We need a battery-electric tracked carrier that supply units can send forward in place of people: ammunition, water and tools out, empty cans back. It's unarmed, driven by radio and video. It takes 500 kg, in crates up to 1.2 by 0.6 m, and two people have to load it by hand from either end, so keep the load floor under 450 mm. Our payload kits bolt down with M8 through-screws on a 100 mm grid. Nothing may slide off on a slope: whatever closes the ends must hold 400 N pushing outward at its middle.

It travels on a small trailer, so no more than 1.7 m long, 1.5 m wide and 1.4 m high, and under 350 kg empty. Loaded, it should keep up with a walker at 4 km/h, climb short 20 degree ramps and stay parked on them without power. It should pass over a 250 mm stone in the middle between its tracks. Four hours of mixed work on a charge, loaded out and empty back. The driver's camera needs to be at least 1 m up, and a branch will catch what carries it, so allow 250 N just below it.

Expect mud, rain and hosing down: batteries and electronics sealed to IP65. Anyone standing by must be able to stop it. We plan 200 a year. It's a middle-priced product: units will lose some, so no exotic parts, but it has to last and be repairable in the field. Processes and suppliers are up to you.

**Design reasoning**

**What the load and the ramp ask for**

I expect about 280 kg empty, though 250 kg is the planning figure, so I size for 780 kg, or 7.65 kN. Soft ground resists with perhaps a tenth of that. On a sprocket of 72.4 mm pitch radius, each side then needs 28 N m on the level. A 20 degree ramp takes 95 N m a side for the slope and 26 for rolling, 121 in all. A turn on the spot at friction 0.5 scrubs with 0.5 × 7.65 kN × 0.99 m / 4 / 1.04 m = 0.91 kN a track, or 66 N m, and up to 94 with rolling.

**A low floor between two side modules**

A single hull with the load on top puts the floor above the boxes, near 590 mm. That breaks the 450 mm limit. I split the vehicle into two side modules, each with its own track, motor and battery, and hang an open cargo frame between them. Its floor is at 387 mm.

The frame also ties the modules together. With all 500 kg on its centre, the middle bearer, a 40 × 40 × 2 tube, carries 4.9 kN × 0.694 m / 4 = 850 N m between the side tubes, which is 245 MPa in S355. Each of the four joints to the modules has two M12 screws and a dowel. The rear joints are slotted by 5 mm, because two weldments never match in length.

**Motors out of the mud**

A motor in line with the sprocket is simplest, but motor, gearbox and brake are 203 mm long. Outboard they break the 1.5 m width limit; inboard they narrow the path of the stone to about 500 mm. So the motor lies in the nose, and an 08B chain comes down to the sprocket.

The bought unit gives 1.5 kW at 3,000 rpm, which is 4.77 N m. Through 10:1 and 25/15 teeth at 0.94 efficiency, that is 75 N m and 180 rpm at the sprocket, or 4.9 km/h. Peak is 180 N m. A long 10 degree climb uses the whole 75, so steeper ramps and hard turns are short-time work. The 8 N m spring-applied brake holds 8 × 16.7 = 133 N m.

At peak the chain pulls 180 / 0.0507 = 3.6 kN. The 25 mm C45 shaft sees its worst moment in reverse: 5.6 kN of belt at mid-span and, nearly at right angles to it, the overhung chain, together about 225 N m. With torsion that is near 210 MPa in the slotted section. The inner bearing then carries about 5.3 kN, two thirds of its static rating, so this must stay a rare event.

**Track, bogies and a belt that changes length**

Two tracks, 180 mm wide and 991 mm on the ground, press with 21 kPa. Four tyres would press several times harder. The track is bought endless, rubber with steel cross bars, for a 4 kN working pull.

Rigid wheels would let one stone lift the whole side. I use four 274 mm wheels a side in two bogies that swing 12 degrees, so each wheel moves about 35 mm. By my layout the swing changes the belt's path by about -25 to +40 mm. A fixed tensioner would go from slack to overload, so the rear bogie slides on the beams against two die springs of 47.8 N/mm. Squeezed by 14 mm, they put 0.67 kN in the belt. A slide of 1 mm takes up 2 mm of belt, so a stroke of 13 mm back and 21 forward covers the range. At +21 the wheels of the two bogies still pass with about 6 mm between them.

**Steel below, aluminium above**

At 200 a year no casting or moulding tool pays back, so most pieces are sawn, laser cut, folded or turned.
- Frames, beams and cargo deck are mostly S355 tube and sheet, welded in jigs and powder coated. The shape must leave room for torches and drains.
- Boxes, hoods and noses are 2 mm 5052 aluminium, for mass.
- Wheel discs are routed from 20 mm HDPE and bolted to turned aluminium hubs.
- The sprocket is 42CrMo4, hardened to 48 HRC, because its teeth bear on steel bars.
- The camera shells are printed in PA12.

Bearing units, chain, die springs, shaft seals and, but for the module board, the electronics are catalogue parts that a field workshop can get. For the track that isn't shown: I must find a maker who has a mould for this size, or fit the sprocket and wheels to a stock one.

**Ends that fold, and a camera that gets caught**

Each end has a gate that folds 71 degrees inward for loading and locks upright with two sprung bolts. An outward push of 400 N at the middle of the 22 × 2 top tube bends it with 113 MPa. At the hinges it becomes 200 × 185 / 28 = 1.3 kN on each stop pin, about 200 MPa.

The mast is 30 × 30 × 3 aluminium tube. A pull of 250 N at 559 mm gives 140 N m and about 60 MPa at its foot.

**Power, cables and stopping**

One large battery under the deck would take the ground clearance. Each module instead has a 51.2 V, 40 Ah pack, 4.1 kWh together. Loaded out and empty back at 4 km/h takes 0.58 kW at the tracks; at 0.8 efficiency, with 0.15 kW for brakes, lamps and electronics, that is 0.87 kW.

A breaker and a contactor feed each motor controller. The same 24 V board serves both sides. One cable crosses under the deck with CAN and two stop channels, and no cable passes a moving joint. The stop button at the left rear drops both contactors through one contact and both brakes through the other.

**Building and servicing it**

The weldments come first. Sprocket and front bogie go between the beams, the track is laid round them, and the rear bogie is set into its slack and bolted up. The springs are then screwed down to 138 mm. The gear motor and then the running gear go into the module frame, followed by chain, electrics, hoods, boxes and nose. The modules then bolt to the cargo frame, and covers and mast go on last.

The track is endless and runs inside the uprights. For a new one, the tension screws are backed off, the chain is opened, the running gear is unscrewed from the module and the rear bogie is taken down. Batteries lie under a quarter-turn lid, and most of the electronics under a screwed cover.

**Check against the brief**

- 500 kg: met by calculation at rest, for a centred load on at least four feet; the worst frame member is the middle bearer, at no more than 245 MPa. Driving isn't shown: S355 leaves 355 / 245 = 1.45 for shocks, so these and the fatigue of the welds have to be worked out, and bearers and slats thickened if they ask for more.
- Crates 1.2 × 0.6 m: met, 1,440 mm between upright gates and 724 between their ears.
- Floor under 450 mm: met, 387; a folded gate stands up to 447.
- M8 on a 100 mm grid: met in all twelve rows. Evenly spaced bearers would close those at x = ±250, so two stand at x = ±200, midway between two rows. The slats then span up to 285 mm, 253 of it free, and a foot of 1,225 N in the middle gives 1,225 × 0.253 / 4 = 77 N m, or 230 MPa. In the row at x = 450 the screws may reach 20 mm below the slats, as the cable between the modules runs 26 mm below them.
- 1.7 × 1.5 × 1.4 m: met, 1,538 × 1,315 × 1,232 mm over ears, screw heads and camera.
- Under 350 kg: about 280 estimated; to be weighed.
- 4 km/h: met, 4.9.
- 20 degree ramp: 121 N m of 180 peak, at about 3 km/h to spare the 40 A breaker; motor heat and the belt's hold on the sprocket to be tested. Parking: the brakes hold, 133 against 95 N m, but through the same teeth and with slack under them, so it's met only once the belt keepers have proved themselves.
- 250 mm stone: met in the middle, 318 under the towing lugs. The chain guards hang down to about 145, but stand 756 apart.
- Four hours: 4.1 / 0.87 = 4.7 h calculated for both packs together. The left one also feeds the computer and both brakes, and is empty after about 4.2 h; to be tested. Aged to 80% it lasts only 3.4 h, so to keep four hours for life it must grow to about 50 Ah. Driving fully loaded without a pause gives only about 3.1 h.
- Camera at 1 m: met, 1,196. 250 N: the mast holds by calculation, with 60 MPa where welded 6061 yields at about 110. Its 6 mm foot doesn't surely hold: 140 / 0.06 × 15 / 456 = 77 MPa beside the weld, where softened 5052 may yield at 65. It must become 8 mm thick, for 43 MPa; the cover below them is to be tested.
- 400 N on the ends: met by calculation. On a slippery deck a full load pushes with up to 1.7 kN on a 20 degree ramp, so it must be strapped down as well. A hard stop on the way down, at the motors' peak, raises the push to 2 × (180 + 26) / 0.0724 × 500 / 780 = 3.6 kN. Four lashing eyes of 8 mm plate stand on the side tubes for that, beside the load and clear of the folded gates. Two of them, with straps at 45 degrees, take 3.6 / 2 / cos 45° = 2.5 kN each, which bends the rim over the slot with about 105 MPa. The straps must be good for 2.5 kN too.
- IP65: to be tested on boxes and hoods. The louvred noses are open to weather, so motor and fan carry their own sealing.
- Stop by a bystander: missed. There is one button, at the left rear, and nobody in front or on the right can reach it. Three more, in sealed housings of their own, must go in series with it: one on the open shelf behind the right box, whose wall is 43 mm from the pack where a button needs 47, and one on the roof of each nose, where brush won't press it. The cable between the modules then needs all eight poles of its plugs, two of them for the brakes' 2 × 1.05 A, as a pole carries 2 A; it has to be worked out anew.
- Field repair: partly met. Packs and control electronics come out from above, but a new track means taking the running gear out of the module. A question to the buyer: can your workshops do that with a hoist, or must the outer uprights unscrew, at some cost in stiffness? Service life: to be tested.
- Cost: not costed.

Weak spots, all still open: peak torque in reverse with the springs at their stop puts 1.67 + 2.49 = 4.2 kN in a 4 kN belt for a moment. The controllers must therefore limit torque in that direction, braking included, to (4 - 1.67) × 72.4 = 168 N m. Forward, the 1.67 kN of a loaded 20 degree ramp already pushes the springs to their stop, 2 × 1,670 / 95.6 - 14 = 21 mm, and leaves slack under the sprocket, where the teeth must keep hold. If they lose it, the loaded vehicle runs back downhill, so a keeper, a folded 4 mm plate under the module frame's front tube, holds it on each sprocket from above, since one underneath would strike stones. A roller would sink between the ribs. The plate stands 4 to 7 mm off them and always covers a tooth, and the teeth rise 16 mm above the belt's inside. At peak their slanted flanks lift the belt with up to 2.49 × tan 23° = 1.1 kN, which bends the plate with about 100 MPa. Its hold and its gap have to be tested in mud with a full load. A hard pull can also lift the last wheel of the empty vehicle, which needs a lower torque limit for driving empty, yet to be worked out. All three need trying on the first one.

I have yet to draw the three further stop buttons and their wiring into the model that follows. They guard people, so I won't release it without them.

design.py (build123d, millimetres) builds the pieces and their assembly, and ends with product, the parts list, where each made piece names the folder of its shop programs. Its other words: bodies: what moves as one, the first standing still; joins: how the copies of a body hold; joints: a tree, each at 0 in the pose drawn; stops: copies that meet at the end of a range; couples: gears, screws, belts and cables; followers: pushed along until they touch; rolls: how it runs on the floor; springs: their two ends; order: each copy with the way it comes from, and how far; show: about six seconds of the product at work; along: threaded on before the wire is fixed; carries: the load of its use; yearly: how many are made in a year; spec: the ratings, loads, sizes and flows of such a product; drives: what moves each axis; tools: tool points with their payload; harnesses: wires and cables with their ends, holds and runs, cut to length. Part 1 of 5:

FILE: design.py
import functools
import math

from build123d import *


# Tracked carrier robot. x is forward and z the height over the ground. Within a side module v runs outward
# from its middle plane and w to the left. Side -1 is the right module, side 1 the left one, with the mast.
HALF_LENGTH = 750
MODULE_Y = 520
SIDES = {-1: "right", 1: "left"}
WELD_GAP = 0.1
EDGE_BREAK = 0.2  # cut edges are deburred: small pieces are tumbled, large ones brushed

# Module frame
SKIN = 2  # sheet of boxes, hoods and guards
NUT_HEAD, NUT_HOLE = 0.6, 9  # M6 rivet nuts; the hoods bear on their heads
BLIND_NUTS = {3: (4.2, 6.4, 3.8, 9.6), 5: (6.4, 8.7, 6, 11.2), 6: (8.7, 11, 7.8, 14.3)}  # closed clinch nuts: hole, head, barrel, length
BLIND_SHANK = 1.4
FRAME_V = 128
FRAME_END = HALF_LENGTH - SKIN - NUT_HEAD
TUBE_WALL = 2
RAIL_W, RAIL_H, RAIL_Z = 30, 50, 380
RAIL_V = FRAME_V - RAIL_W / 2
RAIL_IN = FRAME_V - RAIL_W
RAIL_TOP, RAIL_FOOT = RAIL_Z + RAIL_H / 2, RAIL_Z - RAIL_H / 2
RAIL_NUTS_X, RAIL_NUT_Z = (-690, -560, -420, -290, -177, -73, 59, 194, 302, 375, 438), 391
NOSE_NUT_X = {1: 730, -1: 600}  # in the outer rail, and in the inner one clear of the gate's ear
CROSS_W, CROSS_H, CROSS_NUT_V = 30, 20, 83
CROSS_Z = RAIL_TOP - CROSS_H / 2
UPRIGHTS_X = (-485, 0, 485)
UPRIGHT_W, UPRIGHT_WALL, UPRIGHT_FOOT = 90, 2.5, 155
UPRIGHT_HOLES_Z, UPRIGHT_SCREW_Z = (240, 318, 394), 172
STAY_X, STAY_W, STAY_T, STAY_SCREW_Z, STAY_SCREWS = 396, 70, 3, 234, [(-18, 0), (18, 0)]
SHELF_T, SHELF_V = 2, 124
SHELF_TOP = RAIL_TOP + SHELF_T
FLAP_T, FLAP_V, FLAP_FOOT = 4, 126, 298
PAD_W, PAD_H, PAD_T, PAD_Z, PAD_BOLT_Z = 56, 76, 15, 302, 22
MODULE_PAD_W = UPRIGHT_W - 4 * UPRIGHT_WALL  # it spans the upright's flat and is welded to its corners
PADS_X = (UPRIGHTS_X[0], UPRIGHTS_X[2])

# Track: endless and moulded in rubber. Each pitch has a steel cross bar inside, two ribs, two guide lugs and a window
PITCH, LINKS = 65, 49
BELT_W, BELT_T, BELT_EDGE_R = 180, 10, 3
WINDOW_L, WINDOW_W, WINDOW_R = 29, 26, 2  # for the sprocket's teeth
RIB_H, RIB_ROOT, RIB_TOP, RIB_SPAN = 8, 7, 4, 28
RIB_L, RIB_CROWN, RIB_CROWN_R = 172, 100, 150  # level in the middle, a rib falls away to the belt's smooth edges
GUIDE_V, GUIDE_H, GUIDE_LEAN = 33.5, 42, 1.5
GUIDE_ROOT, GUIDE_TIP, GUIDE_TIP_R = (44, 12), (18, 6), 5  # length and thickness

# Running gear
WHEEL_D, WHEEL_V, DISC_T = 274, 32, 20
WHEEL_Z = RIB_H + BELT_T + WHEEL_D / 2
HUB_D, HUB_FLANGE, WHEEL_BOLT_CIRCLE = 52, 88, 72
AXLE_D, BEARING_D, BEARING_W = 20, 42, 12  # bearing 6004-2RS
SEAL_D, SEAL_W, HUB_V = 25, 7, 40  # shaft seal DIN 3760 outside each bearing
BOGIE_ARM, BOGIE_SWING, FRONT_PIVOT_X = 170, 12, 255
ROCKER_V, ROCKER_T = 44.5, 8
BOGIE_STOP_X, BOGIE_STOP_D, BOGIE_STOP_WALL = 95, 30, 3  # from the pivot, on the backs of the beams and in the rear bogie's yoke
SHAFT_D, SHAFT_PLAY, PIVOT_V = 25, 0.02, 106
BEAM_V, BEAM_T, BEAM_Z, BEAM_H = 62, 4, 150, 73
BEAM_REAR, BEAM_KINK, BEAM_FRONT = -530, 508, 625  # the lower flange ends clear of the track with the front wheel right up
BEAM_RISE, BEAM_RISE_L = 25, 114  # degrees and length of the top flange's climb to the bearing
BEAM_BREAK, BEAM_RELIEF = (8, 9), 2  # the top flange stops behind and ahead of the kink, where a rib joins its ends and the web is relieved
BEAM_HOLES = ((-425, 200), (FRONT_PIVOT_X, 200), (570, 222))
SPACERS, SPACER_D, SPACER_BORE = ((-60, 204), *BEAM_HOLES[1:]), 20, 14
LUG_W, LUG_T = 30, 12
PILLOW_V, PILLOW_H, PILLOW_L, PILLOW_FOOT, PILLOW_BOLT = 85, 36.5, 140, 15, 50  # UCP205
PIVOT_Z = BEAM_Z - PILLOW_H
SPROCKET_X, SPROCKET_Z, TEETH, SPROCKET_T = 670, 225, 7, 20
TOOTH_TIP, TOOTH_W, TOOTH_LAND, TOOTH_ROOT_R = 84, 23, 14, 1.5
SPROCKET_R = TEETH * PITCH / (2 * math.pi) - BELT_T / 2  # the belt's inside
KEEPER_GAP, KEEPER_T, KEEPER_W, KEEPER_LUG_V, KEEPER_FLATS = 4, 4, 120, 45, (45, 71)  # over the belt's ribs; the last are the directions of its two flats
DRUM_T, DRUM_SEAT, DRUM_CIRCLE, DRUM_FLANGE = 10, 42, 62, 78
FLANGE_D, FLANGE_T, FLANGE_SPIGOT, FLANGE_CIRCLE = 115, 10, 70, 90  # UCFC205

# Tensioner: behind each beam a spring pushes a bar, the bar carries the tension screw, and the screw pushes the rear bogie
TENSION = (-24, 21)  # travel of the rear bogie
RECOIL = (-13, TENSION[1])  # stroke of the springs
LOW_PILLOW_H = 33.3  # UCLP205; a slide pad makes up its height
SLIDE_PAD_T, PILLOW_W, PILLOW_WASHER_D, PILLOW_WASHER_T = round(PILLOW_H - LOW_PILLOW_H, 1), 38, 20, 2
BUSH_D, BUSH_BORE, BUSH_FLANGE, BUSH_FLANGE_T, BUSH_PLAY = 14, 10.2, 22, 2, 0.3  # in the beams' slots
BUSH_NECK = SLIDE_PAD_T - PILLOW_WASHER_T + BEAM_T + BUSH_PLAY
YOKE_V, YOKE_T, YOKE_FEET, YOKE_TUBE_Z = 55, 5, (38, 71), 166  # its feet's ends from the pivot
FORK_X, FORK_SLOT = 90, 12.6  # from the pivot
TENSION_NUT_X, TENSION_NUT_L, TENSION_NUT_AF, TENSION_HEAD = -270, 36, 22, 7.5
TENSION_Z = BEAM_Z - 23  # a spanner's jaw passes between screw and beam
RECOIL_D, RECOIL_BORE, RECOIL_FREE, RECOIL_FITTED = 25, 12.5, 152, 138  # ISO 10243
RECOIL_X, RECOIL_V, RECOIL_Z = -116, 48.5, 163  # the spring's rear end, between beam and wheels
RECOIL_BAR_T, ROD_LUG_T, RECOIL_STOP, RECOIL_STOP_Z = 10, 8, (12, 36), 179
ROD_D, ROD_HOLE, ROD_BUSH_D, ROD_END = 12, 12.5, 14, 7
ROD_LUGS_X = (RECOIL_X + RECOIL[0] - RECOIL_BAR_T - ROD_LUG_T, RECOIL_X + RECOIL_FITTED)
ROD_L = ROD_LUGS_X[1] - ROD_LUGS_X[0] + ROD_LUG_T + 2 * ROD_END

# Chain drive, ISO 606 08B-1, and gear motor
CHAIN_PITCH, CHAIN_ROLLER, CHAIN_LINKS, PINION_TEETH, CHAIN_WHEEL_TEETH = 12.7, 8.51, 68, 15, 25
CHAIN_TOOTH_W, CHAIN_HUB_L, CHAIN_WHEEL_L = 7.2, 28, 39
CHAIN_SLOTS, SLOT_W, SLOT_R = {1: (518, 676), -1: (536, 676)}, 22, 7  # in the inner rail's top and bottom
CHAIN_TAKE_UP = (-18, 3)  # travel of the motor: 9 mm between the chain's centres, for 1.8 % of wear
RAIL_JOINT = 462  # the slotted end of the inner rail fits the mill and is welded on over the upright
SHAFT_ENDS = (-137, 100)
MOTOR_X, MOTOR_V, GEAR_RATIO = 545, -83, 10  # v of the gearbox's flange
GEARBOX_D, GEARBOX_L, GEARBOX_SPIGOT, GEARBOX_CIRCLE = 115, 55, 70, 100
MOTOR_D, MOTOR_L, BRAKE_D, BRAKE_L = 130, 105, 103, 43
BRACKET_T, BRACKET_X, BRACKET_TUBE_X = 5, 100, 585  # it stands on two cross tubes
BRACKET_BOLTS = [(x, v) for x in (-88, 88) for v in (-45, 60)]  # in slots of the shelf
BRACKET_GUSSET_X, BRACKET_GUSSET = 67, (98, 85)  # their inner faces from the motor's axis; length and height
GUARD_BOLTS_X, GUARD_BOLT_Z = (608, 712), 328  # a socket reaches them under the deck
GUARD_V = FRAME_V + LUG_T

# Boxes, hoods and noses; heights from the shelf's top
HOOD_IN = FRAME_V + NUT_HEAD
HOOD_V = HOOD_IN + SKIN
HOOD_H, HOOD_HEM = 182, -28
BOX_X = {-1: (-218, 241), 1: (-475, 155)}
SEAM, HOOD_FRONT, NOSE_REAR = 2, 424, 425
BOX_H = 174
LID_END = {-1: 239, 1: 70}
LID_PIVOT, LID_PLAY, LID_SKIRT = (15, 140), 0.6, 15
LATCH_BACK = 42  # from the lid's front edge
RIM = 16  # round the openings
FOAM_T, COVER_FOAM_T = 9, 2  # gaskets of closed-cell EPDM
COVER_WASHER_D, COVER_WASHER_T = 10, 1  # ISO 7089 M5: they lie in the gaskets' holes, and the covers are screwed down on them
FOAM_W, BEAD = 8, 3  # the lids' gaskets, and the sealant round the feet of boxes and hoods
BRACE, BRACE_WALL, LID_RIB_V, LID_RIB_ENDS = 15, 1.5, 100, (55, 58)  # tubes that keep the lids flat on their gaskets
COVER_V, COVER_T, COVER_RIM, COVER_SCREWS_W = 124, 5, 20, (-100, 0, 100)
COVER_Z = SHELF_TOP + HOOD_H + COVER_WASHER_T
NOSE_KNEE, NOSE_SETBACK = 64, 28
NOSE_LEAN = math.degrees(math.atan2(NOSE_SETBACK, HOOD_H - NOSE_KNEE))
EYE = ((-88, 28, 7), (86, 28, 7), (86, 112, 9), (-88, 66, 7))  # the window: v, and distance up the slope from the knee
LAMP_V, LAMP_Z, LAMP_D, LAMP_TAIL, MASK_X = 44, 126, 62, 16, 696
SIGHT = (72, 36)  # the opening that shows the gearbox shaft's end
FAN_Z, FAN_W, FAN_T, FAN_BORE, FAN_PITCH = 48, 80, 25, 76, 71.5  # draws air from the louvres over brake and motor
AIR_SLOTS, AIR_SLOT = [(MASK_X + 11, 11 * k) for k in range(-8, 9)], (18, 8)  # its outlet in the shelf
LOUVRE_X, LOUVRE_L, LOUVRE_W, LOUVRE_H = 549, 100, 17, 8
LOUVRE_Z, LOUVRE_PITCH, LOUVRES = 93, 26, 5
GAUGE_AT = {-1: (335, 139), 1: (197, 141)}  # both panels face to the right
BREAKER_AT = {-1: (335, 84), 1: (197, 50)}
SOCKET_AT = (197, 98)
LINK_X, LINK_SLEEVE, LINK_BORE, LINK_COLLAR = 408, 20, 14.5, (22, 3)  # the link's socket lies under the inner rail
STOP_AT, VENT_AT, INLET_AT = (60, 60), (-70, 60), (-10, 60)  # in the boxes' rear walls
GROMMETS, GROMMET_HOLE = ((0, 92), (46, 92)), 25  # in the wall behind the motor
AERIAL_AT = (120, -50)

# Mast and pedestal
PEDESTAL_X, PEDESTAL_L, TOWER_H, TOWER_TOP_L, STEP_H, STEP_REAR = 190, 212, 166, 152, 64, 85
TOWER_W, STEP_W = (-122, -32), 111
MAST_AT, MAST_W, MAST_TOP = (218, 10), 30, 1160
MAST_WALL, MAST_CABLE_HOLE = 3, 18
FOOT_W, FOOT_T, FOOT_BOLTS = 76, 6, 60
HEAD_X, HEAD_W, HEAD_FLAT, HEAD_H, HEAD_WALL = (-62, 50), 120, 92, 72, 3
HEAD_SCREWS = [(x, y) for x in (-34, 26) for y in (-37, 37)]
LENS_Y, LENS_D, CAMERA_Z, CAMERA_SCREWS = 15, 22, 18, ((24, -18), (24, 18))
WHIP_AT = (215, 78)
RADIO_AT, RADIO_SCREWS = (280, 108), [(x, z) for x in (-50, 50) for z in (-35, 35)]

# Electrics on the shelves: (x, w) of each unit and its screws
BATTERY_X, BATTERY_SIZE = {-1: 10, 1: -219}, (370, 210, 160)
BATTERY_SCREWS = [(x, w) for x in (-197, 197) for w in (-80, 80)]
BATTERY_PINS, BATTERY_PIN_D, BATTERY_PIN_SPIGOT = [(x, 35) for x, _ in BATTERY_SCREWS[::2]], 10, 6  # off the middle: the pack seats one way round
CONTROLLER_AT, CONTROLLER_SCREWS = (334, -8), [(x, w) for x in (-66, 66) for w in (-30, 30)]
CONTACTOR_AT, CONTACTOR_SCREWS = (294, -78), ((-27, 0), (27, 0))
CONVERTER_AT, CONVERTER_SCREWS = (367, -82), ((-32, 16), (32, -6))
BOARD_AT, BOARD_SIZE, STANDOFF_H = (332, 67), (120, 66, 1.6), 10
BOARD_SCREWS = [(x, w) for x in (-55, 0, 55) for w in (-28, 28)]
BOARD_PLUGS = {"supply": ("J1", -42, -21), "contactor": ("J2", 14, -22), "brake": ("J3", 42, 22), "nose": ("J4", 20, 22), "controller": ("J5", -16, -22),
               "link": ("J6", 38, -22), "stop": ("J7", -18, 22), "computer": ("J8", -40, 22), "payload": ("J9", -50, 0)}
COMPUTER_AT, COMPUTER_SCREWS = (42, 20), ((0, -72), (0, 72))

# Cargo frame and gates
DECK_Y = MODULE_Y - FRAME_V - 2 * PAD_T
DECK_END, DECK_Z, DECK_H, SIDE_TUBE_W = 660, 365, 40, 30
DECK_TOP = DECK_Z + DECK_H / 2
BEARERS_X = (-640, PADS_X[0], -200, 0, 200, PADS_X[1], 640)  # between the rows of payload holes
SLATS_Y, SLAT_W, SLAT_T, SLAT_END, GRID = (-250, -150, -50, 50, 150, 250), 60, 2, 650, 100
SLAT_H, GUSSET_L, GUSSET_T = 18, 100, 2.5
LINK_CLIPS_Y, LINK_CLIP_Z = (-210, -70, 70, 210), 355  # the cable runs clear under the slats' flanges
TOW_Y, TOW_EYE, TOW_T = (-130, -86, 86, 130), (728, 338), 8
LASHING_X, LASHING_T = 338, 8  # clear of the folded gates and between the hoods' screws
EAR_T = 5
GATE_X, GATE_Z, GATE_H, GATE_TUBE = 735, 375, 185, 22
POST_Y, POST_W, POST_D = 325, 60, 30
GUARD_ROD_D, GUARD_ROD_Z = 6, 122
BOLT_D, BOLT_Z, BOLT_LOOP, BOLT_R, BOLT_TRAVEL = 8, 70, 40, 12, 14
BOLT_TIP, BOLT_HANDLE, BOLT_TAIL = 372, 218, 326
POST_SCREW_Z = BOLT_Z + BOLT_LOOP / 2
POST_IN = (POST_Y - POST_W / 2 + SKIN, POST_Y + POST_W / 2 - SKIN)  # the outer post's inside
PIN_D, BOLT_WASHER = 3, 1.6
BOLT_PINS = (POST_IN[1] - PIN_D / 2, POST_IN[0] + BOLT_TRAVEL + PIN_D / 2)  # its stops, in the long and the short leg
SPRING_D, SPRING_WIRE, SPRING_FREE = 12, 1, 70
SPRING_FITTED = POST_IN[1] - PIN_D - BOLT_WASHER - POST_IN[0]
GATE_STOP_D = 10
GATE_STOP = (POST_D / 2 + GATE_STOP_D / 2, 28)
GATE_FOLD = math.degrees(math.acos(POST_D / 2 / math.hypot(GATE_X - DECK_END, DECK_TOP - GATE_Z)) - math.atan2(DECK_TOP - GATE_Z, GATE_X - DECK_END))


def polar(radius, degrees, centre=(0, 0)):
    return centre[0] + radius * math.cos(math.radians(degrees)), centre[1] + radius * math.sin(math.radians(degrees))


def ring_of(circle, count, start=0, centre=(0, 0)):
    return [polar(circle / 2, start + 360 * k / count, centre) for k in range(count)]


def track_stretches(rear_pivot):
    """The belt's middle line, where its cords lie, from x = 0 on the ground forward: (length, start, outward angle, centre and radius if it is an arc)."""
    wheel, sprocket = (WHEEL_D + BELT_T) / 2, SPROCKET_R + BELT_T / 2
    circles = [((FRONT_PIVOT_X + BOGIE_ARM, WHEEL_Z), wheel), ((SPROCKET_X, SPROCKET_Z), sprocket), ((rear_pivot - BOGIE_ARM, WHEEL_Z), wheel)]
    angles = [-90]
    for (a, ra), (b, rb) in zip(circles, circles[1:]):
        angles.append((math.degrees(math.atan2(b[1] - a[1], b[0] - a[0]) - math.acos((ra - rb) / math.dist(a, b))) + 90) % 360 - 90)
    first = here = (0, WHEEL_Z - wheel)
    stretches = []
    for (centre, radius), on, off in zip(circles, angles, angles[1:] + [270]):
        stretches += [(math.dist(here, polar(radius, on, centre)), here, on, None, 0), (math.radians(off - on) * radius, None, on, centre, radius)]
        here = polar(radius, off, centre)
    return stretches + [(math.dist(here, first), here, 270, None, 0)]


REAR_PIVOT_X = -400
for _ in range(4):  # the tension screws push the rear bogie back until the belt is taut
    REAR_PIVOT_X += (sum(s[0] for s in track_stretches(REAR_PIVOT_X)) - LINKS * PITCH) / 2
TRACK = track_stretches(REAR_PIVOT_X)


def on_track(run, out=0):
    """x, z and outward angle at that distance along the belt, so far outside its middle line."""
    run %= LINKS * PITCH
    for length, start, angle, centre, radius in TRACK:
        if run <= length + 1e-6:
            if centre:
                angle += math.degrees(run / radius)
                return *polar(radius + out, angle, centre), angle
            return *polar(out, angle, polar(run, angle + 90, start)), angle
        run -= length


CHAIN_RADII = [CHAIN_PITCH / 2 / math.sin(math.pi / n) for n in (PINION_TEETH, CHAIN_WHEEL_TEETH)]
CHAIN_CENTRES = 300
for _ in range(4):
    CHAIN_SPLAY = math.asin((CHAIN_RADII[0] - CHAIN_RADII[1]) / CHAIN_CENTRES)
    CHAIN_WRAP = CHAIN_WHEEL_TEETH * (0.5 - CHAIN_SPLAY / math.pi)
    CHAIN_RUN = (CHAIN_LINKS - CHAIN_WRAP - PINION_TEETH * (0.5 + CHAIN_SPLAY / math.pi)) / 2
    CHAIN_CENTRES = CHAIN_RUN * CHAIN_PITCH / math.cos(CHAIN_SPLAY)
MOTOR_Z = SPROCKET_Z + math.sqrt(CHAIN_CENTRES ** 2 - (SPROCKET_X - MOTOR_X) ** 2)


# Features. A sketch across "X" is drawn in (y, z), across "Y" in (x, z) and across "Z" in (x, y).
PLANES = {"X": (Plane.YZ, 1), "Y": (Plane.XZ, -1), "Z": (Plane.XY, 1)}


def outline(points):
    """A face through the corners (u, v) or (u, v, radius)."""
    corners, turns, edges = [Vector(*p[:2]) for p in points], [], []
    for k, (point, here) in enumerate(zip(points, corners)):
        if len(point) < 3 or not point[2]:
            turns.append((here, None, here))
            continue
        a, b = (corners[k - 1] - here).normalized(), (corners[(k + 1) % len(points)] - here).normalized()
        half = math.acos(a.dot(b)) / 2
        leg = point[2] / math.tan(half)
        turns.append((here + a * leg, here + (a + b).normalized() * point[2] * (1 / math.sin(half) - 1), here + b * leg))
    for (start, middle, end), following in zip(turns, turns[1:] + turns[:1]):
        if middle is not None:
            edges.append(Edge.make_three_point_arc(start, middle, end))
        if (following[0] - end).length > 1e-6:
            edges.append(Edge.make_line(end, following[0]))
    return Face(Wire(edges))


def rect(u0, u1, v0, v1, radius=0):
    return [(u0, v0, radius), (u1, v0, radius), (u1, v1, radius), (u0, v1, radius)]


def about(centre, wide, high, radius=0):
    return rect(centre[0] - wide / 2, centre[0] + wide / 2, centre[1] - high / 2, centre[1] + high / 2, radius)


def both_halves(points):
    """An outline from its half at positive u."""
    return [*points, *[(-p[0], *p[1:]) for p in reversed(points) if p[0]]]


def hexagon(across_flats):
    return ring_of(across_flats / math.cos(math.pi / 6), 6)


def bent(points, thick):
    """The section of a sheet whose outside runs anticlockwise through the points; each bend has one thickness as its inside radius."""
    corners = [Vector(*p) for p in points]
    inward = [(b - a).normalized().rotate(Axis.Z, 90) for a, b in zip(corners, corners[1:])]
    inner = [p + (a + b) * (thick / (1 + a.dot(b))) for p, a, b in zip(corners, inward[:1] + inward, inward + inward[-1:])]
    radii = [0, *[thick] * (len(points) - 2), 0]
    return [(p.X, p.Y, 2 * r) for p, r in zip(corners, radii)] + [(p.X, p.Y, r) for p, r in zip(inner, radii)][::-1]


def pad(across, points, start, end, mode=Mode.ADD):
    """Extrudes an outline from start to end."""
    plane, way = PLANES[across] if isinstance(across, str) else (across, 1)
    with BuildSketch(plane.offset(way * start)) as profile:
        add(outline(points))
    extrude(profile.sketch, amount=end - start, dir=plane.z_dir * way, mode=mode)


def pocket(across, points, start, end):
    pad(across, points, start, end, Mode.SUBTRACT)


def bosses(across, spots, d, start, end, mode=Mode.ADD):
    plane, way = PLANES[across]
    with BuildSketch(plane.offset(way * start)) as circles:
        with Locations(*spots):
            Circle(d / 2)
    extrude(circles.sketch, amount=end - start, dir=plane.z_dir * way, mode=mode)


def holes(across, spots, d, start, end):
    bosses(across, spots, d, start, end, Mode.SUBTRACT)


def turned(points, mode=Mode.ADD):
    """Revolves a half section, given as (diameter, z), about Z."""
    with BuildSketch(Plane.XZ) as section:
        add(outline([(p[0] / 2, *p[1:]) for p in points]))
    revolve(section.sketch, axis=Axis.Z, mode=mode)


def tube(across, wide, high, wall, start, end):
    """Hollow section to EN 10219, with corners of twice the wall."""
    pad(across, about((0, 0), wide, high, 2 * wall), start, end)
    pocket(across, about((0, 0), wide - 2 * wall, high - 2 * wall, wall), start, end)


def fold(a, b, out, up, thick, high):
    """A square flange on the sheet's edge from a to b, on the face that it rises from; out leads away from the sheet."""
    a, b, out, up = Vector(a), Vector(b), Vector(out).normalized(), Vector(up)
    plane = Plane(a, out, out.cross(up))
    pad(plane, bent([(0, -thick), (2 * thick, -thick), (2 * thick, high)], thick), 0, (b - a).dot(plane.z_dir))


def deburred(blank):
    """A piece of sheet or tube with its cut edges broken."""
    with BuildPart() as piece:
        add(blank)
        beside = {}
        for face in piece.faces():
            for edge in face.edges():
                beside.setdefault(edge, []).append(face)
        smooth = {edge for edge, faces in beside.items() if faces[0].normal_at(edge @ 0.5).get_angle(faces[-1].normal_at(edge @ 0.5)) < 1}
        flats = piece.faces().filter_by(GeomType.PLANE).sort_by(SortBy.AREA, reverse=True)
        sheet = [flats[0], next(face for face in flats if face.normal_at() == -flats[0].normal_at())]
        for face in sheet:  # on round the bends
            sheet += [other for edge in face.edges() if edge in smooth for other in beside[edge] if other not in sheet]
        chamfer([edge for face in sheet for edge in face.edges() if edge not in smooth], EDGE_BREAK)
    return piece.part


def sleeve(d, bore, length):
    with BuildPart() as piece:
        turned(rect(bore, d, 0, length))
    return piece.part


MIDDLE = [(0, 0)]


# Module frame
def rail(start, end, way, slotted=False):
    with BuildPart() as piece:
        tube("X", RAIL_W, RAIL_H, TUBE_WALL, start, end)
        spots = [(x, RAIL_NUT_Z) for x in (*RAIL_NUTS_X, NOSE_NUT_X[way])] + [(x, UPRIGHT_HOLES_Z[2]) for x in UPRIGHTS_X]
        holes("Y", [(x, z - RAIL_Z) for x, z in spots if start < x < end], NUT_HOLE, -RAIL_W, RAIL_W)
        if slotted:
            for up, ends in CHAIN_SLOTS.items():
                pocket("Z", rect(*ends, -SLOT_W / 2, SLOT_W / 2, SLOT_R), 0, up * RAIL_H)
        elif way < 0:
            holes("Z", [(LINK_X, 0)], LINK_SLEEVE, -RAIL_H, RAIL_H)
    return piece.part


def make_outer_rail():
    return deburred(rail(-FRAME_END, FRAME_END, 1))


def make_inner_rail():
    return rail(-FRAME_END, RAIL_JOINT, -1)


def make_chain_rail():
    return rail(RAIL_JOINT, FRAME_END, -1, slotted=True)


def make_rail_cap():
    with BuildPart() as piece:
        pad("Z", about((0, 0), RAIL_W - 2 * (TUBE_WALL + WELD_GAP), RAIL_H - 2 * (TUBE_WALL + WELD_GAP), TUBE_WALL), 0, SKIN)
    return piece.part


def make_cross_tube():
    with BuildPart() as piece:
        tube("Y", CROSS_W, CROSS_H, TUBE_WALL, -RAIL_IN, RAIL_IN)
        holes("X", [(-CROSS_NUT_V, 0), (CROSS_NUT_V, 0)], NUT_HOLE, -CROSS_W, CROSS_W)
    return piece.part


def make_upright():
    with BuildPart() as piece:
        tube("Z", UPRIGHT_W, RAIL_W, UPRIGHT_WALL, -1, RAIL_FOOT - UPRIGHT_FOOT)
        split(bisect_by=Plane((0, 0, RAIL_W / 2), z_dir=(0, -1, 1)))  # the mitre lets a key reach the beam's screw
        holes("Y", [(0, z - UPRIGHT_FOOT) for z in UPRIGHT_HOLES_Z[:2]], NUT_HOLE, -RAIL_W, RAIL_W)
        holes("Y", [(0, UPRIGHT_SCREW_Z - UPRIGHT_FOOT)], 13.5, -RAIL_W, 0)
    return piece.part


def make_beam_stay():
    with BuildPart() as piece:
        pad("Z", rect(-STAY_W / 2, STAY_W / 2, -14, RAIL_FOOT + WELD_GAP - STAY_SCREW_Z, 1), 0, STAY_T)
        holes("Z", STAY_SCREWS, 8, 0, STAY_T)
    return piece.part


def make_guard_lug():
    with BuildPart() as piece:
        pad("Z", rect(-10, 10, -10, RAIL_FOOT + 18 - GUARD_BOLT_Z, 4), 0, LUG_T)
        holes("Z", MIDDLE, 6, 0, LUG_T)  # M6
    return piece.part


KEEPER_OUT = SPROCKET_R + BELT_T + RIB_H + KEEPER_GAP + KEEPER_T  # its outside from the sprocket's axis


def on_keeper(flat, aside):
    """A point on the outside of one of the keeper's flats, so many degrees aside of its middle."""
    return polar(KEEPER_OUT / math.cos(math.radians(aside)), flat + aside)


KEEPER_BEND = on_keeper(KEEPER_FLATS[0], (KEEPER_FLATS[1] - KEEPER_FLATS[0]) / 2)


def make_belt_keeper():
    """About the sprocket's axis. It always covers a tooth, and its ends stand off to let the ribs in."""
    with BuildPart() as piece:
        pad("Y", bent([on_keeper(KEEPER_FLATS[0], -15), KEEPER_BEND, on_keeper(KEEPER_FLATS[1], 13)], KEEPER_T), -KEEPER_W / 2, KEEPER_W / 2)
    return piece.part


def make_keeper_lug():
    """About the sprocket's axis; it hangs from the front cross tube."""
    under, front = CROSS_Z - CROSS_H / 2 - SPROCKET_Z, FRAME_END - 2 * TUBE_WALL - SPROCKET_X
    with BuildPart() as piece:
        pad("Y", [(front, under), (front - CROSS_W + 4 * TUBE_WALL, under), on_keeper(KEEPER_FLATS[1], 8), KEEPER_BEND, on_keeper(KEEPER_FLATS[0], -8)], -KEEPER_T / 2, KEEPER_T / 2)
    return piece.part


LINK_THREAD = 14


def make_link_sleeve():
    """Seal-welded through the inner rail to the shelf; the socket screws into its collar on z = 0."""
    (collar, high), body = LINK_COLLAR, LINK_SLEEVE - 2 * WELD_GAP
    with BuildPart() as piece:
        turned([(16, 0), (collar, 0), (collar, high), (body, high), (body, high + RAIL_H), (LINK_BORE, high + RAIL_H), (LINK_BORE, LINK_THREAD), (16, LINK_THREAD)])  # M16 x 1.5
    return piece.part


BATTERY_PIN = [(3, 20), (BATTERY_PIN_D, 9), (BATTERY_PIN_D, 0)]  # tapered: it draws the pack onto its screw holes
BATTERY_PIN_FOOT = SHELF_T + 4  # welded under the shelf


def make_battery_pin():
    with BuildPart() as piece:
        turned([(0, BATTERY_PIN[0][1]), *BATTERY_PIN, (BATTERY_PIN_SPIGOT, 0), (BATTERY_PIN_SPIGOT, -BATTERY_PIN_FOOT), (0, -BATTERY_PIN_FOOT)])
    return piece.part


def shelf_nuts(side):
    """Thread and places of the blind nuts for the electrics"""
    units = [(6, (BATTERY_X[side], 0), BATTERY_SCREWS), (5, CONTROLLER_AT, CONTROLLER_SCREWS), (5, CONTACTOR_AT, CONTACTOR_SCREWS),
             (5, CONVERTER_AT, CONVERTER_SCREWS), (3, BOARD_AT, BOARD_SCREWS), (5, (MASK_X, 0), MASK_SCREWS)]
    if side > 0:
        units.append((5, COMPUTER_AT, COMPUTER_SCREWS))
    return [(d, [(at[0] + x, at[1] + w) for x, w in screws]) for d, at, screws in units]


def shelf(side):
    with BuildPart() as piece:
        pad("Z", about((0, 0), 2 * FRAME_END, 2 * SHELF_V, 4), 0, SHELF_T)
        pocket("Z", rect(*CHAIN_SLOTS[1], -side * (RAIL_V - SLOT_W / 2), -side * 2 * SHELF_V, SLOT_R), 0, SHELF_T)
        for x, v in BRACKET_BOLTS:
            pocket("Z", about((MOTOR_X + x + sum(CHAIN_TAKE_UP) / 2, side * v), CHAIN_TAKE_UP[1] - CHAIN_TAKE_UP[0] + 9, 9, 4.5), 0, SHELF_T)
        for spot in AIR_SLOTS:
            pocket("Z", about(spot, *AIR_SLOT, 2), 0, SHELF_T)
        holes("Z", [(LINK_X, -side * RAIL_V)], LINK_BORE, 0, SHELF_T)
        holes("Z", [(BATTERY_X[side] + x, w) for x, w in BATTERY_PINS], BATTERY_PIN_SPIGOT + 2 * WELD_GAP, 0, SHELF_T)
        for d, spots in shelf_nuts(side):
            holes("Z", spots, BLIND_NUTS[d][0], 0, SHELF_T)
    return piece.part


def make_right_shelf():
    return deburred(shelf(-1))


def make_left_shelf():
    return deburred(shelf(1))


PAD_BOLTS, DOWEL_HOLE = [(0, -PAD_BOLT_Z), (0, PAD_BOLT_Z)], 9.98


def make_module_pad():
    with BuildPart() as piece:
        pad("Z", about((0, 0), MODULE_PAD_W, PAD_H, 6), 0, PAD_T)
        holes("Z", PAD_BOLTS, 12, 0, PAD_T)  # M12
        holes("Z", MIDDLE, DOWEL_HOLE, 0, PAD_T)  # grips the dowel
    return piece.part


FLAP_HOLES = [(-CROSS_NUT_V, 0), (CROSS_NUT_V, 0)]


def make_mud_flap():
    with BuildPart() as piece:
        pad("Z", rect(-FLAP_V, FLAP_V, FLAP_FOOT - CROSS_Z, CROSS_H / 2, 3), 0, FLAP_T)
        holes("Z", FLAP_HOLES, 10.5, 0, FLAP_T)
    return piece.part


def make_flap_strip():
    with BuildPart() as piece:
        pad("Z", about((0, 0), 2 * FLAP_V, CROSS_H, 3), 0, SKIN)
        holes("Z", FLAP_HOLES, 7, 0, SKIN)
    return piece.part


# Running gear
def beam(hand):
    """A channel whose flanges point to y of that sign; the back of its web lies on y = 0 and its underside on z = 0."""
    face, low, high = hand * BEAM_T, 2 * BEAM_T, BEAM_H - 2 * BEAM_T
    deep, shaft = RAIL_IN - BEAM_V - BEAM_T, (SPROCKET_X, SPROCKET_Z - BEAM_Z)
    climb = [polar(run, BEAM_RISE, (BEAM_KINK, high)) for run in (BEAM_BREAK[1], BEAM_RISE_L)]
    relief, level_end = [polar(BEAM_RELIEF, BEAM_RISE - 90, end) for end in climb], BEAM_KINK - BEAM_BREAK[0]
    with BuildPart() as piece:
        pad("Y", [(BEAM_REAR, low), (BEAM_FRONT, low), polar(56, -68, shaft), polar(56, 108, shaft), relief[1], climb[1], climb[0], relief[0],
                  (level_end, high - BEAM_RELIEF), (level_end, high), (BEAM_REAR, high)], 0, face)
        bosses("Y", [shaft], FLANGE_D + 1, 0, face)
        fold((BEAM_REAR, face, low), (BEAM_FRONT, face, low), (0, 0, -1), (0, hand, 0), BEAM_T, deep)
        fold((BEAM_REAR, face, high), (level_end, face, high), (0, 0, 1), (0, hand, 0), BEAM_T, deep)
        out = polar(1, BEAM_RISE + 90)
        fold(*[(x, face, z) for x, z in climb], (out[0], 0, out[1]), (0, hand, 0), BEAM_T, deep)
        holes("Y", [shaft], FLANGE_SPIGOT + 0.4, 0, face)
        holes("Y", ring_of(FLANGE_CIRCLE, 4, 0, shaft), 11, 0, face)
        holes("Y", [(x, z - BEAM_Z) for x, z in BEAM_HOLES], SPACER_BORE, 0, face)
        holes("Y", [(SPACERS[0][0], SPACERS[0][1] - BEAM_Z)], 4, 0, face)  # vents the rear spacer
        line = hand * (PILLOW_V - BEAM_V)
        for x in (-PILLOW_BOLT, PILLOW_BOLT):
            holes("Z", [(FRONT_PIVOT_X + x, line)], 11, 0, BEAM_T)
            pocket("Z", about((REAR_PIVOT_X + x + sum(TENSION) / 2, line), TENSION[1] - TENSION[0] + BUSH_D, BUSH_D + 2 * BUSH_PLAY, BUSH_D / 2 + BUSH_PLAY), 0, BEAM_T)
    return piece.part


def make_left_hand_beam():
    return deburred(beam(1))


def make_right_hand_beam():
    return deburred(beam(-1))


def make_beam_rib():
    """Stands across the channel at the kink, behind the front upright. Both ends of the top flange are welded to it, and so are web, lower flange and lug."""
    inside, wide = BEAM_T + WELD_GAP, RAIL_IN - BEAM_V - WELD_GAP
    shoulder, top = BEAM_H - 2 * BEAM_T + 1, BEAM_H + 2 * BEAM_T
    with BuildPart() as piece:
        pad("X", [(inside, inside, BEAM_T), (wide, inside), (wide, top, BEAM_T), (0, top, BEAM_T), (0, shoulder), (inside, shoulder, 0.5)], -LUG_T / 2, LUG_T / 2)
    return piece.part


def make_beam_lug():
    foot = BEAM_Z + BEAM_T - UPRIGHT_SCREW_Z
    with BuildPart() as piece:
        pad("Z", about((0, BEAM_Z + BEAM_H / 2 - WELD_GAP - UPRIGHT_SCREW_Z), LUG_W, BEAM_H - 2 * (BEAM_T + WELD_GAP)), 0, LUG_T)
        pocket("Z", rect(2, LUG_W, foot - 5, foot + BUSH_FLANGE_T + 7.5, 2), 0, LUG_T)  # the last slide bush and its bolt's head pass under it
        holes("Z", MIDDLE, 12, 0, LUG_T)  # M12
    return piece.part


STAY_LUG_T = 8


def make_stay_lug():
    with BuildPart() as piece:
        pad("Z", rect(-28, 28, BEAM_Z + BEAM_H - STAY_SCREW_Z, 8, 2), 0, STAY_LUG_T)
        holes("Z", STAY_SCREWS, 6, 0, STAY_LUG_T)  # M6
    return piece.part


def make_beam_spacer():
    return sleeve(SPACER_D, SPACER_BORE, 2 * BEAM_V)


def make_tension_nut():
    with BuildPart() as piece:
        pad("Z", hexagon(TENSION_NUT_AF), 0, TENSION_NUT_L)
        holes("Z", MIDDLE, 12, 0, TENSION_NUT_L)  # M12
    return piece.part


def make_recoil_bar():
    """Drawn in x and v. It leads from the tension nut under the beam to the spring's seat behind it."""
    outer, inner, seat_edges = RAIL_IN - 1, BEAM_V + 2, (RECOIL_V - RECOIL_D / 2, RECOIL_V + RECOIL_D / 2)
    with BuildPart() as piece:
        pad("Z", [(TENSION_NUT_X, outer, 2), (TENSION_NUT_X, inner, 2), (RECOIL_X - 64, inner, 30), (RECOIL_X - 16, seat_edges[0], 10),
                  *[(RECOIL_X - RECOIL_BAR_T, v) for v in seat_edges], (TENSION_NUT_X + 60, outer, 30)], -RECOIL_BAR_T / 2, RECOIL_BAR_T / 2)
    return piece.part


def make_recoil_seat():
    """Welded across the bar's end. It rides on the rod, and its top meets the recoil stop."""
    foot = TENSION_Z + TENSION_NUT_AF / 2 - 4
    with BuildPart() as piece:
        pad("Z", rect(-RECOIL_D / 2, RECOIL_D / 2, foot - RECOIL_Z, RECOIL_STOP_Z + 10 - RECOIL_Z, 2), 0, RECOIL_BAR_T)
        holes("Z", MIDDLE, ROD_BUSH_D, 0, RECOIL_BAR_T)
    return piece.part


def make_rod_lug():
    """Stands on the beam's back. The weld stops short of the face that the spring or its seat bears on."""
    back, rim, top = BEAM_V - RECOIL_V, RECOIL_D / 2, 40
    with BuildPart() as piece:
        pad("X", [(back, -rim), (back, top), (back - ROD_LUG_T, top, 3), (-rim, rim, 8), (-rim, -rim, 8)], -ROD_LUG_T / 2, ROD_LUG_T / 2)
        holes("X", MIDDLE, ROD_HOLE, -ROD_LUG_T, ROD_LUG_T)
    return piece.part


def make_recoil_stop():
    wide, high = RECOIL_STOP
    with BuildPart() as piece:
        pad("Z", about((0, 0), wide, wide), 0, high)
    return piece.part


ROD_PINS = (ROD_END - PIN_D / 2 - 0.5, ROD_L - ROD_END + PIN_D / 2 + 0.5)


def make_recoil_rod():
    with BuildPart() as piece:
        bosses("Z", MIDDLE, ROD_D, 0, ROD_L)
        holes("Y", [(0, z) for z in ROD_PINS], PIN_D, -ROD_D, ROD_D)
    return piece.part


def make_rod_bush():
    return sleeve(ROD_BUSH_D, ROD_D + 0.1, RECOIL_BAR_T)


def make_recoil_spring():
    return sleeve(RECOIL_D, RECOIL_BORE, RECOIL_FITTED)


def make_slide_bush():
    """The bolt clamps it on the pillow block, and leaves the beam's flange free between its collar and the pad."""
    with BuildPart() as piece:
        turned([(BUSH_BORE, 0), (BUSH_D, 0), (BUSH_D, BUSH_NECK), (BUSH_FLANGE, BUSH_NECK), (BUSH_FLANGE, BUSH_NECK + BUSH_FLANGE_T), (BUSH_BORE, BUSH_NECK + BUSH_FLANGE_T)])
    return piece.part


SLIDE_PAD, SLIDE_PAD_HOLE = about((0, 0), PILLOW_L, PILLOW_W, 11), PILLOW_WASHER_D + 0.5


def make_slide_pad():
    """Lies on a rear pillow block, round the washers under the slide bushes."""
    with BuildPart() as piece:
        pad("Z", SLIDE_PAD, 0, SLIDE_PAD_T)
        holes("Z", [(-PILLOW_BOLT, 0), (PILLOW_BOLT, 0)], SLIDE_PAD_HOLE, 0, SLIDE_PAD_T)
    return piece.part


ROCKER_TIP, ROCKER_WAIST = (BOGIE_ARM + 20, WHEEL_Z - PIVOT_Z + 24), 20  # the ends of its top edge
STOP_SLOPE = math.atan2(ROCKER_TIP[1] - ROCKER_WAIST, ROCKER_TIP[0]) + math.radians(BOGIE_SWING)  # of that edge at full swing
BOGIE_STOP_Z = PIVOT_Z + (ROCKER_WAIST * math.cos(STOP_SLOPE - math.radians(BOGIE_SWING)) + BOGIE_STOP_D / 2 + BOGIE_STOP_X * math.sin(STOP_SLOPE)) / math.cos(STOP_SLOPE)


def make_bogie_stop():
    return sleeve(BOGIE_STOP_D, BOGIE_STOP_D - 2 * BOGIE_STOP_WALL, BEAM_V - ROCKER_V)


def make_yoke_cheek():
    """About the rear pivot, with its inside on y = 0. Its two feet are bolted under the pillow block's, and the tension screw's head bears on the front one."""
    foot, reach, stop = LOW_PILLOW_H - PILLOW_FOOT - YOKE_T, PILLOW_V + 15 - YOKE_V, BOGIE_STOP_Z - PIVOT_Z
    relief, land, middle = foot + 2 * YOKE_T + 3, BOGIE_STOP_D / 2 + 5, YOKE_TUBE_Z - PIVOT_Z
    wing, top = BOGIE_STOP_X + land, stop + land
    with BuildPart() as piece:
        pad("X", bent([(0, top), (0, foot), (reach, foot)], YOKE_T), -wing, wing)
        pad("Y", both_halves([(YOKE_FEET[0], relief, 2), (YOKE_FEET[0], foot), (YOKE_FEET[1], foot), (YOKE_FEET[1], relief, 2), (FORK_X, relief), (FORK_X, middle, 3),
                              (wing, stop - land / 2, 10), (wing, top, 10), (BOGIE_STOP_X - land, top, 10), (land, middle + land, 10)]), 0, reach, Mode.INTERSECT)
        holes("Z", [(x, PILLOW_V - YOKE_V) for x in (-PILLOW_BOLT, PILLOW_BOLT)], 11, foot, foot + YOKE_T)
        holes("Y", [(0, middle - 9)], 6, 0, YOKE_T)  # vents and drains the tube
    return piece.part


def make_yoke_tube():  # ties the cheeks, so that the bogie slides square
    return sleeve(BOGIE_STOP_D, BOGIE_STOP_D - 2 * BOGIE_STOP_WALL, 2 * YOKE_V)


def make_yoke_stop():
    return sleeve(BOGIE_STOP_D, BOGIE_STOP_D - 2 * BOGIE_STOP_WALL, YOKE_V - ROCKER_V)


def make_yoke_fork():
    """Welded on the cheek's front edge. The tension screw lies in it, and so guides the recoil bar's rear end."""
    cheek, half, rim, top = YOKE_V - PILLOW_V, FORK_SLOT / 2, 13, 33
    with BuildPart() as piece:
        pad("X", [(cheek, top), (cheek, 10, 3), (-half, -rim, 8), (rim, -rim, 10), (rim, half, 2), (half, half, 2), (half, -half, half), (-half, -half, half),
                  (-half, half, 3), (cheek + YOKE_T, 22, 3), (cheek + YOKE_T, top)], -YOKE_T / 2, YOKE_T / 2)
    return piece.part


def rocker_plate():
    rise = WHEEL_Z - PIVOT_Z
    with BuildPart() as piece:
        pad("Z", both_halves([(0, -26, 60), (ROCKER_TIP[0], rise - 14, 14), (*ROCKER_TIP, 14), (0, ROCKER_WAIST, 80)]), 0, ROCKER_T)
        holes("Z", MIDDLE, SHAFT_D + 0.3, 0, ROCKER_T)
        holes("Z", [(-BOGIE_ARM, rise), (BOGIE_ARM, rise)], AXLE_D + 0.3, 0, ROCKER_T)
    return piece.part


def make_rocker():
    return deburred(rocker_plate())


def shaft_section(start, end):
    d = SHAFT_D - SHAFT_PLAY
    return [(0, start), (d - 2, start), (d, start + 1), (d, end - 1), (d - 2, end), (0, end)]


def make_pivot_shaft():
    with BuildPart() as piece:
        turned(shaft_section(-PIVOT_V, PIVOT_V))
    return piece.part


HUB_SEAT, HUB_BORE, HUB_FLANGE_V = BEARING_D - 0.02, 36, WHEEL_V - DISC_T  # seat N7; shoulders and axle locate the bearings both ways
WHEEL_BOLTS, WHEEL_HOLE = ring_of(WHEEL_BOLT_CIRCLE, 4, 45), 6.6


def make_wheel_hub():
    half = [(HUB_FLANGE, HUB_FLANGE_V), (HUB_D, HUB_FLANGE_V), (HUB_D, HUB_V - 1), (HUB_D - 2, HUB_V), (HUB_SEAT + 1, HUB_V),
            (HUB_SEAT, HUB_V - 0.5), (HUB_SEAT, WHEEL_V - BEARING_W), (HUB_BORE, WHEEL_V - BEARING_W)]
    with BuildPart() as piece:
        turned(half + [(d, -z) for d, z in reversed(half)])
        holes("Z", WHEEL_BOLTS, WHEEL_HOLE, -WHEEL_V, WHEEL_V)
    return piece.part


DISC_BORE, DISC_CHAMFER = HUB_D + 0.2, 2


def make_wheel_disc():
    with BuildPart() as piece:
        turned([(DISC_BORE, 0), (WHEEL_D, 0), (WHEEL_D, DISC_T - DISC_CHAMFER), (WHEEL_D - 2 * DISC_CHAMFER, DISC_T), (DISC_BORE, DISC_T)])
        holes("Z", WHEEL_BOLTS, WHEEL_HOLE, 0, DISC_T)
    return piece.part


AXLE_L, AXLE_HEAD, AXLE_HEAD_T, AXLE_THREAD, AXLE_DRILLED = 2 * (ROCKER_V + ROCKER_T) - 0.5, 28, 5, 21, 28


def make_wheel_axle():
    d = AXLE_D - SHAFT_PLAY
    with BuildPart() as piece:
        turned([(0, -AXLE_HEAD_T), (AXLE_HEAD, -AXLE_HEAD_T), (AXLE_HEAD, 0), (d, 0), (d, AXLE_L - 1), (d - 2, AXLE_L), (10, AXLE_L),
                (10, AXLE_L - AXLE_THREAD), (8.5, AXLE_L - AXLE_THREAD), (8.5, AXLE_L - AXLE_DRILLED + 1.55), (0, AXLE_L - AXLE_DRILLED)])  # M10
    return piece.part


def make_bearing_spacer():
    return sleeve(25, AXLE_D + 1, 2 * (WHEEL_V - BEARING_W))


def make_wheel_spacer():
    return sleeve(SEAL_D, AXLE_D + 0.2, ROCKER_V - WHEEL_V)


def make_pivot_spacer():  # centres the bogie between its pillow blocks
    return sleeve(32, SHAFT_D + 1, PILLOW_V + INSERT_ENDS[0] - ROCKER_V - ROCKER_T)


def make_sprocket_spacer():
    return sleeve(32, SHAFT_D + 1, BEAM_V - WHEEL_V - 0.2)


DRUM_SCREWS = ring_of(DRUM_CIRCLE, 6)


def make_track_sprocket():
    flank = [(SPROCKET_R - 8, TOOTH_W / 2), (SPROCKET_R + 6, TOOTH_W / 2, 16), (TOOTH_TIP, TOOTH_LAND / 2, 4)]
    with BuildPart() as piece:
        with BuildSketch():
            Circle(SPROCKET_R)
            with PolarLocations(0, TEETH):
                add(outline([(r, -w, *rest) for r, w, *rest in flank] + flank[::-1]))
        extrude(amount=SPROCKET_T)
        fillet(piece.edges().filter_by(Axis.Z).group_by(lambda edge: round(math.hypot(edge.center().X, edge.center().Y)))[0], TOOTH_ROOT_R)
        holes("Z", MIDDLE, DRUM_SEAT + 0.3, 0, SPROCKET_T)
        holes("Z", DRUM_SCREWS, 9, 0, SPROCKET_T)
    return piece.part


KEY_W, KEY_H, KEY_SINK, KEY_TOP = 8, 7, 4, 15.8  # DIN 6885 for a 25 shaft
CHAIN_KEY_V = -RAIL_V - 1

SHAFT_KEYS = ((0, 56, 1), (CHAIN_KEY_V, 32, 1), (CHAIN_KEY_V, 32, -1))  # middle, length and side; they bear 100 MPa at peak torque, 42 at rated
DRUM_V = SPROCKET_T / 2 + DRUM_T


def make_sprocket_hub():
    """The sprocket is screwed to its flange between the two drums that carry the belt."""
    with BuildPart() as piece:
        turned([(SHAFT_D + 1, -WHEEL_V), (DRUM_SEAT - 2, -WHEEL_V), (DRUM_SEAT, 1 - WHEEL_V), (DRUM_SEAT, DRUM_V), (DRUM_FLANGE, DRUM_V), (DRUM_FLANGE, WHEEL_V - 2),
                (DRUM_FLANGE - 4, WHEEL_V), (SHAFT_D + 1, WHEEL_V), (SHAFT_D, WHEEL_V - 0.5), (SHAFT_D, 0.5 - WHEEL_V)])
        holes("Z", DRUM_SCREWS, 8, DRUM_V, WHEEL_V)  # M8
        pocket("Z", rect(0, KEY_TOP, -KEY_W / 2, KEY_W / 2), -WHEEL_V, WHEEL_V)
    return piece.part


DRUM_D, DRUM_W, DRUM_BORE, DRUM_RECESS, DRUM_CHAMFER = round(2 * SPROCKET_R, 1), WHEEL_V - SPROCKET_T / 2, DRUM_SEAT + 0.3, 116, 2


def make_sprocket_drum():
    """With the sprocket, two of them fill the lane between the track's lugs, as a road wheel does."""
    with BuildPart() as piece:
        turned([(DRUM_BORE, 0), (DRUM_D, 0), (DRUM_D, DRUM_W - DRUM_CHAMFER), (DRUM_D - 2 * DRUM_CHAMFER, DRUM_W), (DRUM_RECESS + 2 * DRUM_CHAMFER, DRUM_W),
                (DRUM_RECESS, DRUM_W - DRUM_CHAMFER), (DRUM_RECESS, DRUM_T + DRUM_CHAMFER), (DRUM_RECESS - 2 * DRUM_CHAMFER, DRUM_T), (DRUM_BORE, DRUM_T)])
        holes("Z", DRUM_SCREWS, 9, 0, DRUM_T)
    return piece.part


def make_drive_shaft():
    with BuildPart() as piece:
        turned(shaft_section(*SHAFT_ENDS))
        for middle, length, way in SHAFT_KEYS:
            pocket("X", about((0, middle), KEY_W, length + KEY_W, KEY_W / 2), way * (SHAFT_D / 2 - KEY_SINK), way * SHAFT_D)
    return piece.part


def make_motor_bracket():
    """Stands on z = 0 with the gearbox's flange on y = 0."""
    axis = (0, MOTOR_Z - SHELF_TOP)
    with BuildPart() as piece:
        pad("X", bent([(-BRACKET_T, axis[1] + 62), (-BRACKET_T, 0), (80 - MOTOR_V, 0)], BRACKET_T), -BRACKET_X, BRACKET_X)
        pad("Y", both_halves([(BRACKET_X, 0), (BRACKET_X, 40, 10), (52, axis[1] + 62, 15)]), -BRACKET_T, 200, Mode.INTERSECT)
        holes("Y", [axis], GEARBOX_SPIGOT + 0.3, -BRACKET_T, 0)
        holes("Y", ring_of(GEARBOX_CIRCLE, 4, 45, axis), 9, -BRACKET_T, 0)
        pocket("Z", rect(-55, 55, 35, 95, 12), 0, BRACKET_T)
        holes("Z", [(x, v - MOTOR_V) for x, v in BRACKET_BOLTS], 9, 0, BRACKET_T)
    return piece.part


def make_motor_gusset():
    """Holds the bracket's upright square against the chain's pull; the bracket's inside corner is its origin."""
    (long, high), snipe = BRACKET_GUSSET, 8
    with BuildPart() as piece:
        pad("X", [(snipe, 0), (long, 0), (long, snipe, 3), (snipe, high, 3), (0, high), (0, snipe)], -BRACKET_T / 2, BRACKET_T / 2)
    return piece.part


def chain_guard(side):
    """About the drive shaft, with its inside on y = 0."""
    front, knee, chin, top = HALF_LENGTH - 3 * SKIN - SPROCKET_X, -38, (42, -78), RAIL_FOOT - 2 - SPROCKET_Z
    deep, up = GUARD_V - RAIL_IN - 1, (0, side, 0)
    with BuildPart() as piece:
        pad("Y", [(-135, top + 25, 5), (-135, top - 8, 10), (-42, chin[1], 10), chin, (front, knee), (front, top + 25, 5)], 0, -side * SKIN)
        fold((front, 0, knee + 1), (front, 0, top), (1, 0, 0), up, SKIN, deep)
        edge = Vector(front - chin[0], 0, knee - chin[1])
        fold((chin[0], 0, chin[1]), Vector(front, 0, knee) - edge.normalized(), (edge.Z, 0, -edge.X), up, SKIN, deep)
        holes("Y", [(x - SPROCKET_X, GUARD_BOLT_Z - SPROCKET_Z) for x in GUARD_BOLTS_X], 7, 0, -side * SKIN)
    return piece.part


def make_right_chain_guard():
    return chain_guard(-1)


def make_left_chain_guard():
    return chain_guard(1)


# Track
WINDOW_RUNS = [(k + 1) * PITCH for k in range(LINKS)]
BAR_RUNS = [run - PITCH / 2 for run in WINDOW_RUNS]
ROOTED = 1  # ribs and lugs begin so deep in the belt


def track_seat(run, out=0):
    """A place on the belt, with z outward and y across."""
    x, z, angle = on_track(run, out)
    return Location((x, 0, z), (0, 90 - angle, 0))


def tread_rib():
    with BuildPart() as piece:
        pad("X", both_halves([(RIB_L / 2, -ROOTED), (RIB_L / 2, 0.5), (RIB_CROWN / 2, RIB_H, RIB_CROWN_R)]), -RIB_ROOT, RIB_ROOT)
        pad("Y", both_halves([(RIB_ROOT / 2, -ROOTED), (RIB_TOP / 2, RIB_H)]), -RIB_L, RIB_L, Mode.INTERSECT)
    return piece.part


def guide_lug():
    """Its root lies on z = 0 and its guiding face rises from y = 0."""
    with BuildPart() as piece:
        pad("Y", both_halves([(GUIDE_ROOT[0] / 2, -ROOTED), (GUIDE_TIP[0] / 2, GUIDE_H, GUIDE_TIP_R)]), 0, GUIDE_ROOT[1])
        pad("X", [(0, -ROOTED), (GUIDE_ROOT[1], -ROOTED), (GUIDE_LEAN + GUIDE_TIP[1], GUIDE_H), (GUIDE_LEAN, GUIDE_H)], -PITCH, PITCH, Mode.INTERSECT)
    return piece.part


def make_rubber_track():
    """The teeth pull on the cross bars at the windows' ends, and the bars' horns stiffen the lugs.

    Its nylon cords bear the small sprocket. The recoil springs keep it taut as the bogies swing.
    Cords and bars are vulcanised in, and are drawn as one with the rubber
    """
    runs = [sum(s[0] for s in TRACK[:k]) for k in range(1, len(TRACK))]
    rib_shape, lug = tread_rib(), guide_lug()
    with BuildPart() as piece:
        with BuildSketch(Plane.XZ):
            for out, mode in ((BELT_T / 2, Mode.ADD), (-BELT_T / 2, Mode.SUBTRACT)):
                with BuildLine():
                    for stretch, a, b in zip(TRACK[1:], runs, runs[1:] + runs[:1]):
                        start, middle, end = [on_track(run, out)[:2] for run in (a, (a + b) / 2, b)]
                        if stretch[3]:
                            ThreePointArc(start, middle, end)
                        else:
                            Line(start, end)
                make_face(mode=mode)
        extrude(amount=BELT_W / 2, both=True)
        fillet(piece.faces().filter_by(Axis.Y).edges(), BELT_EDGE_R)
        with BuildPart(mode=Mode.SUBTRACT) as windows:
            with BuildSketch(Plane.XZ):
                add([outline([on_track(run + along * WINDOW_L / 2, out * BELT_T)[:2] for along, out in ((-1, -1), (-1, 1), (1, 1), (1, -1))]) for run in WINDOW_RUNS])
            extrude(amount=WINDOW_W / 2, both=True)
            fillet(windows.edges().filter_by(lambda edge: math.isclose(edge.length, 2 * BELT_T)), WINDOW_R)
        with Locations([track_seat(run + way * RIB_SPAN / 2, BELT_T / 2) for run in BAR_RUNS for way in (-1, 1)]):
            add(rib_shape)
        with Locations([track_seat(run, -BELT_T / 2) * seat(0, way * GUIDE_V, 0, DOWN, (-way, 0, 0)) for run in BAR_RUNS for way in (-1, 1)]):
            add(lug)
    return piece.part


# Boxes, hoods and noses stand on z = 0 with their rear ends on x = 0
def arch(rear, front, high):
    """Roof and side walls, with the holes for the rail's screws and the notches over the uprights."""
    pad("X", bent([(HOOD_V, HOOD_HEM), (HOOD_V, high), (-HOOD_V, high), (-HOOD_V, HOOD_HEM)], SKIN), 0, front - rear)
    holes("Y", [(x - rear, RAIL_NUT_Z - SHELF_TOP) for x in RAIL_NUTS_X if rear < x < front], 7.5, -HOOD_V, HOOD_V)
    for x in UPRIGHTS_X:
        if rear < x < front:
            pocket("Y", rect(x - rear - 36, x - rear + 18, 2 * HOOD_HEM, -2, 2), -HOOD_V, HOOD_V)


def lid_opening(side, margin=0):
    return rect(RIM + 1 - margin, LID_END[side] - BOX_X[side][0] - RIM + margin, RIM - HOOD_IN - margin, HOOD_IN - RIM + margin, 4)


def battery_box(side):
    with BuildPart() as piece:
        arch(*BOX_X[side], BOX_H)
        pocket("Z", lid_opening(side), BOX_H - SKIN, BOX_H)
        holes("Y", [LID_PIVOT], BLIND_NUTS[6][0], -HOOD_V, HOOD_V)
        if side > 0:
            holes("Z", [(AERIAL_AT[0] - BOX_X[side][0], AERIAL_AT[1])], 12.5, BOX_H - SKIN, BOX_H)
    return piece.part


def make_right_battery_box():
    return deburred(battery_box(-1))


def make_left_battery_box():
    return deburred(battery_box(1))
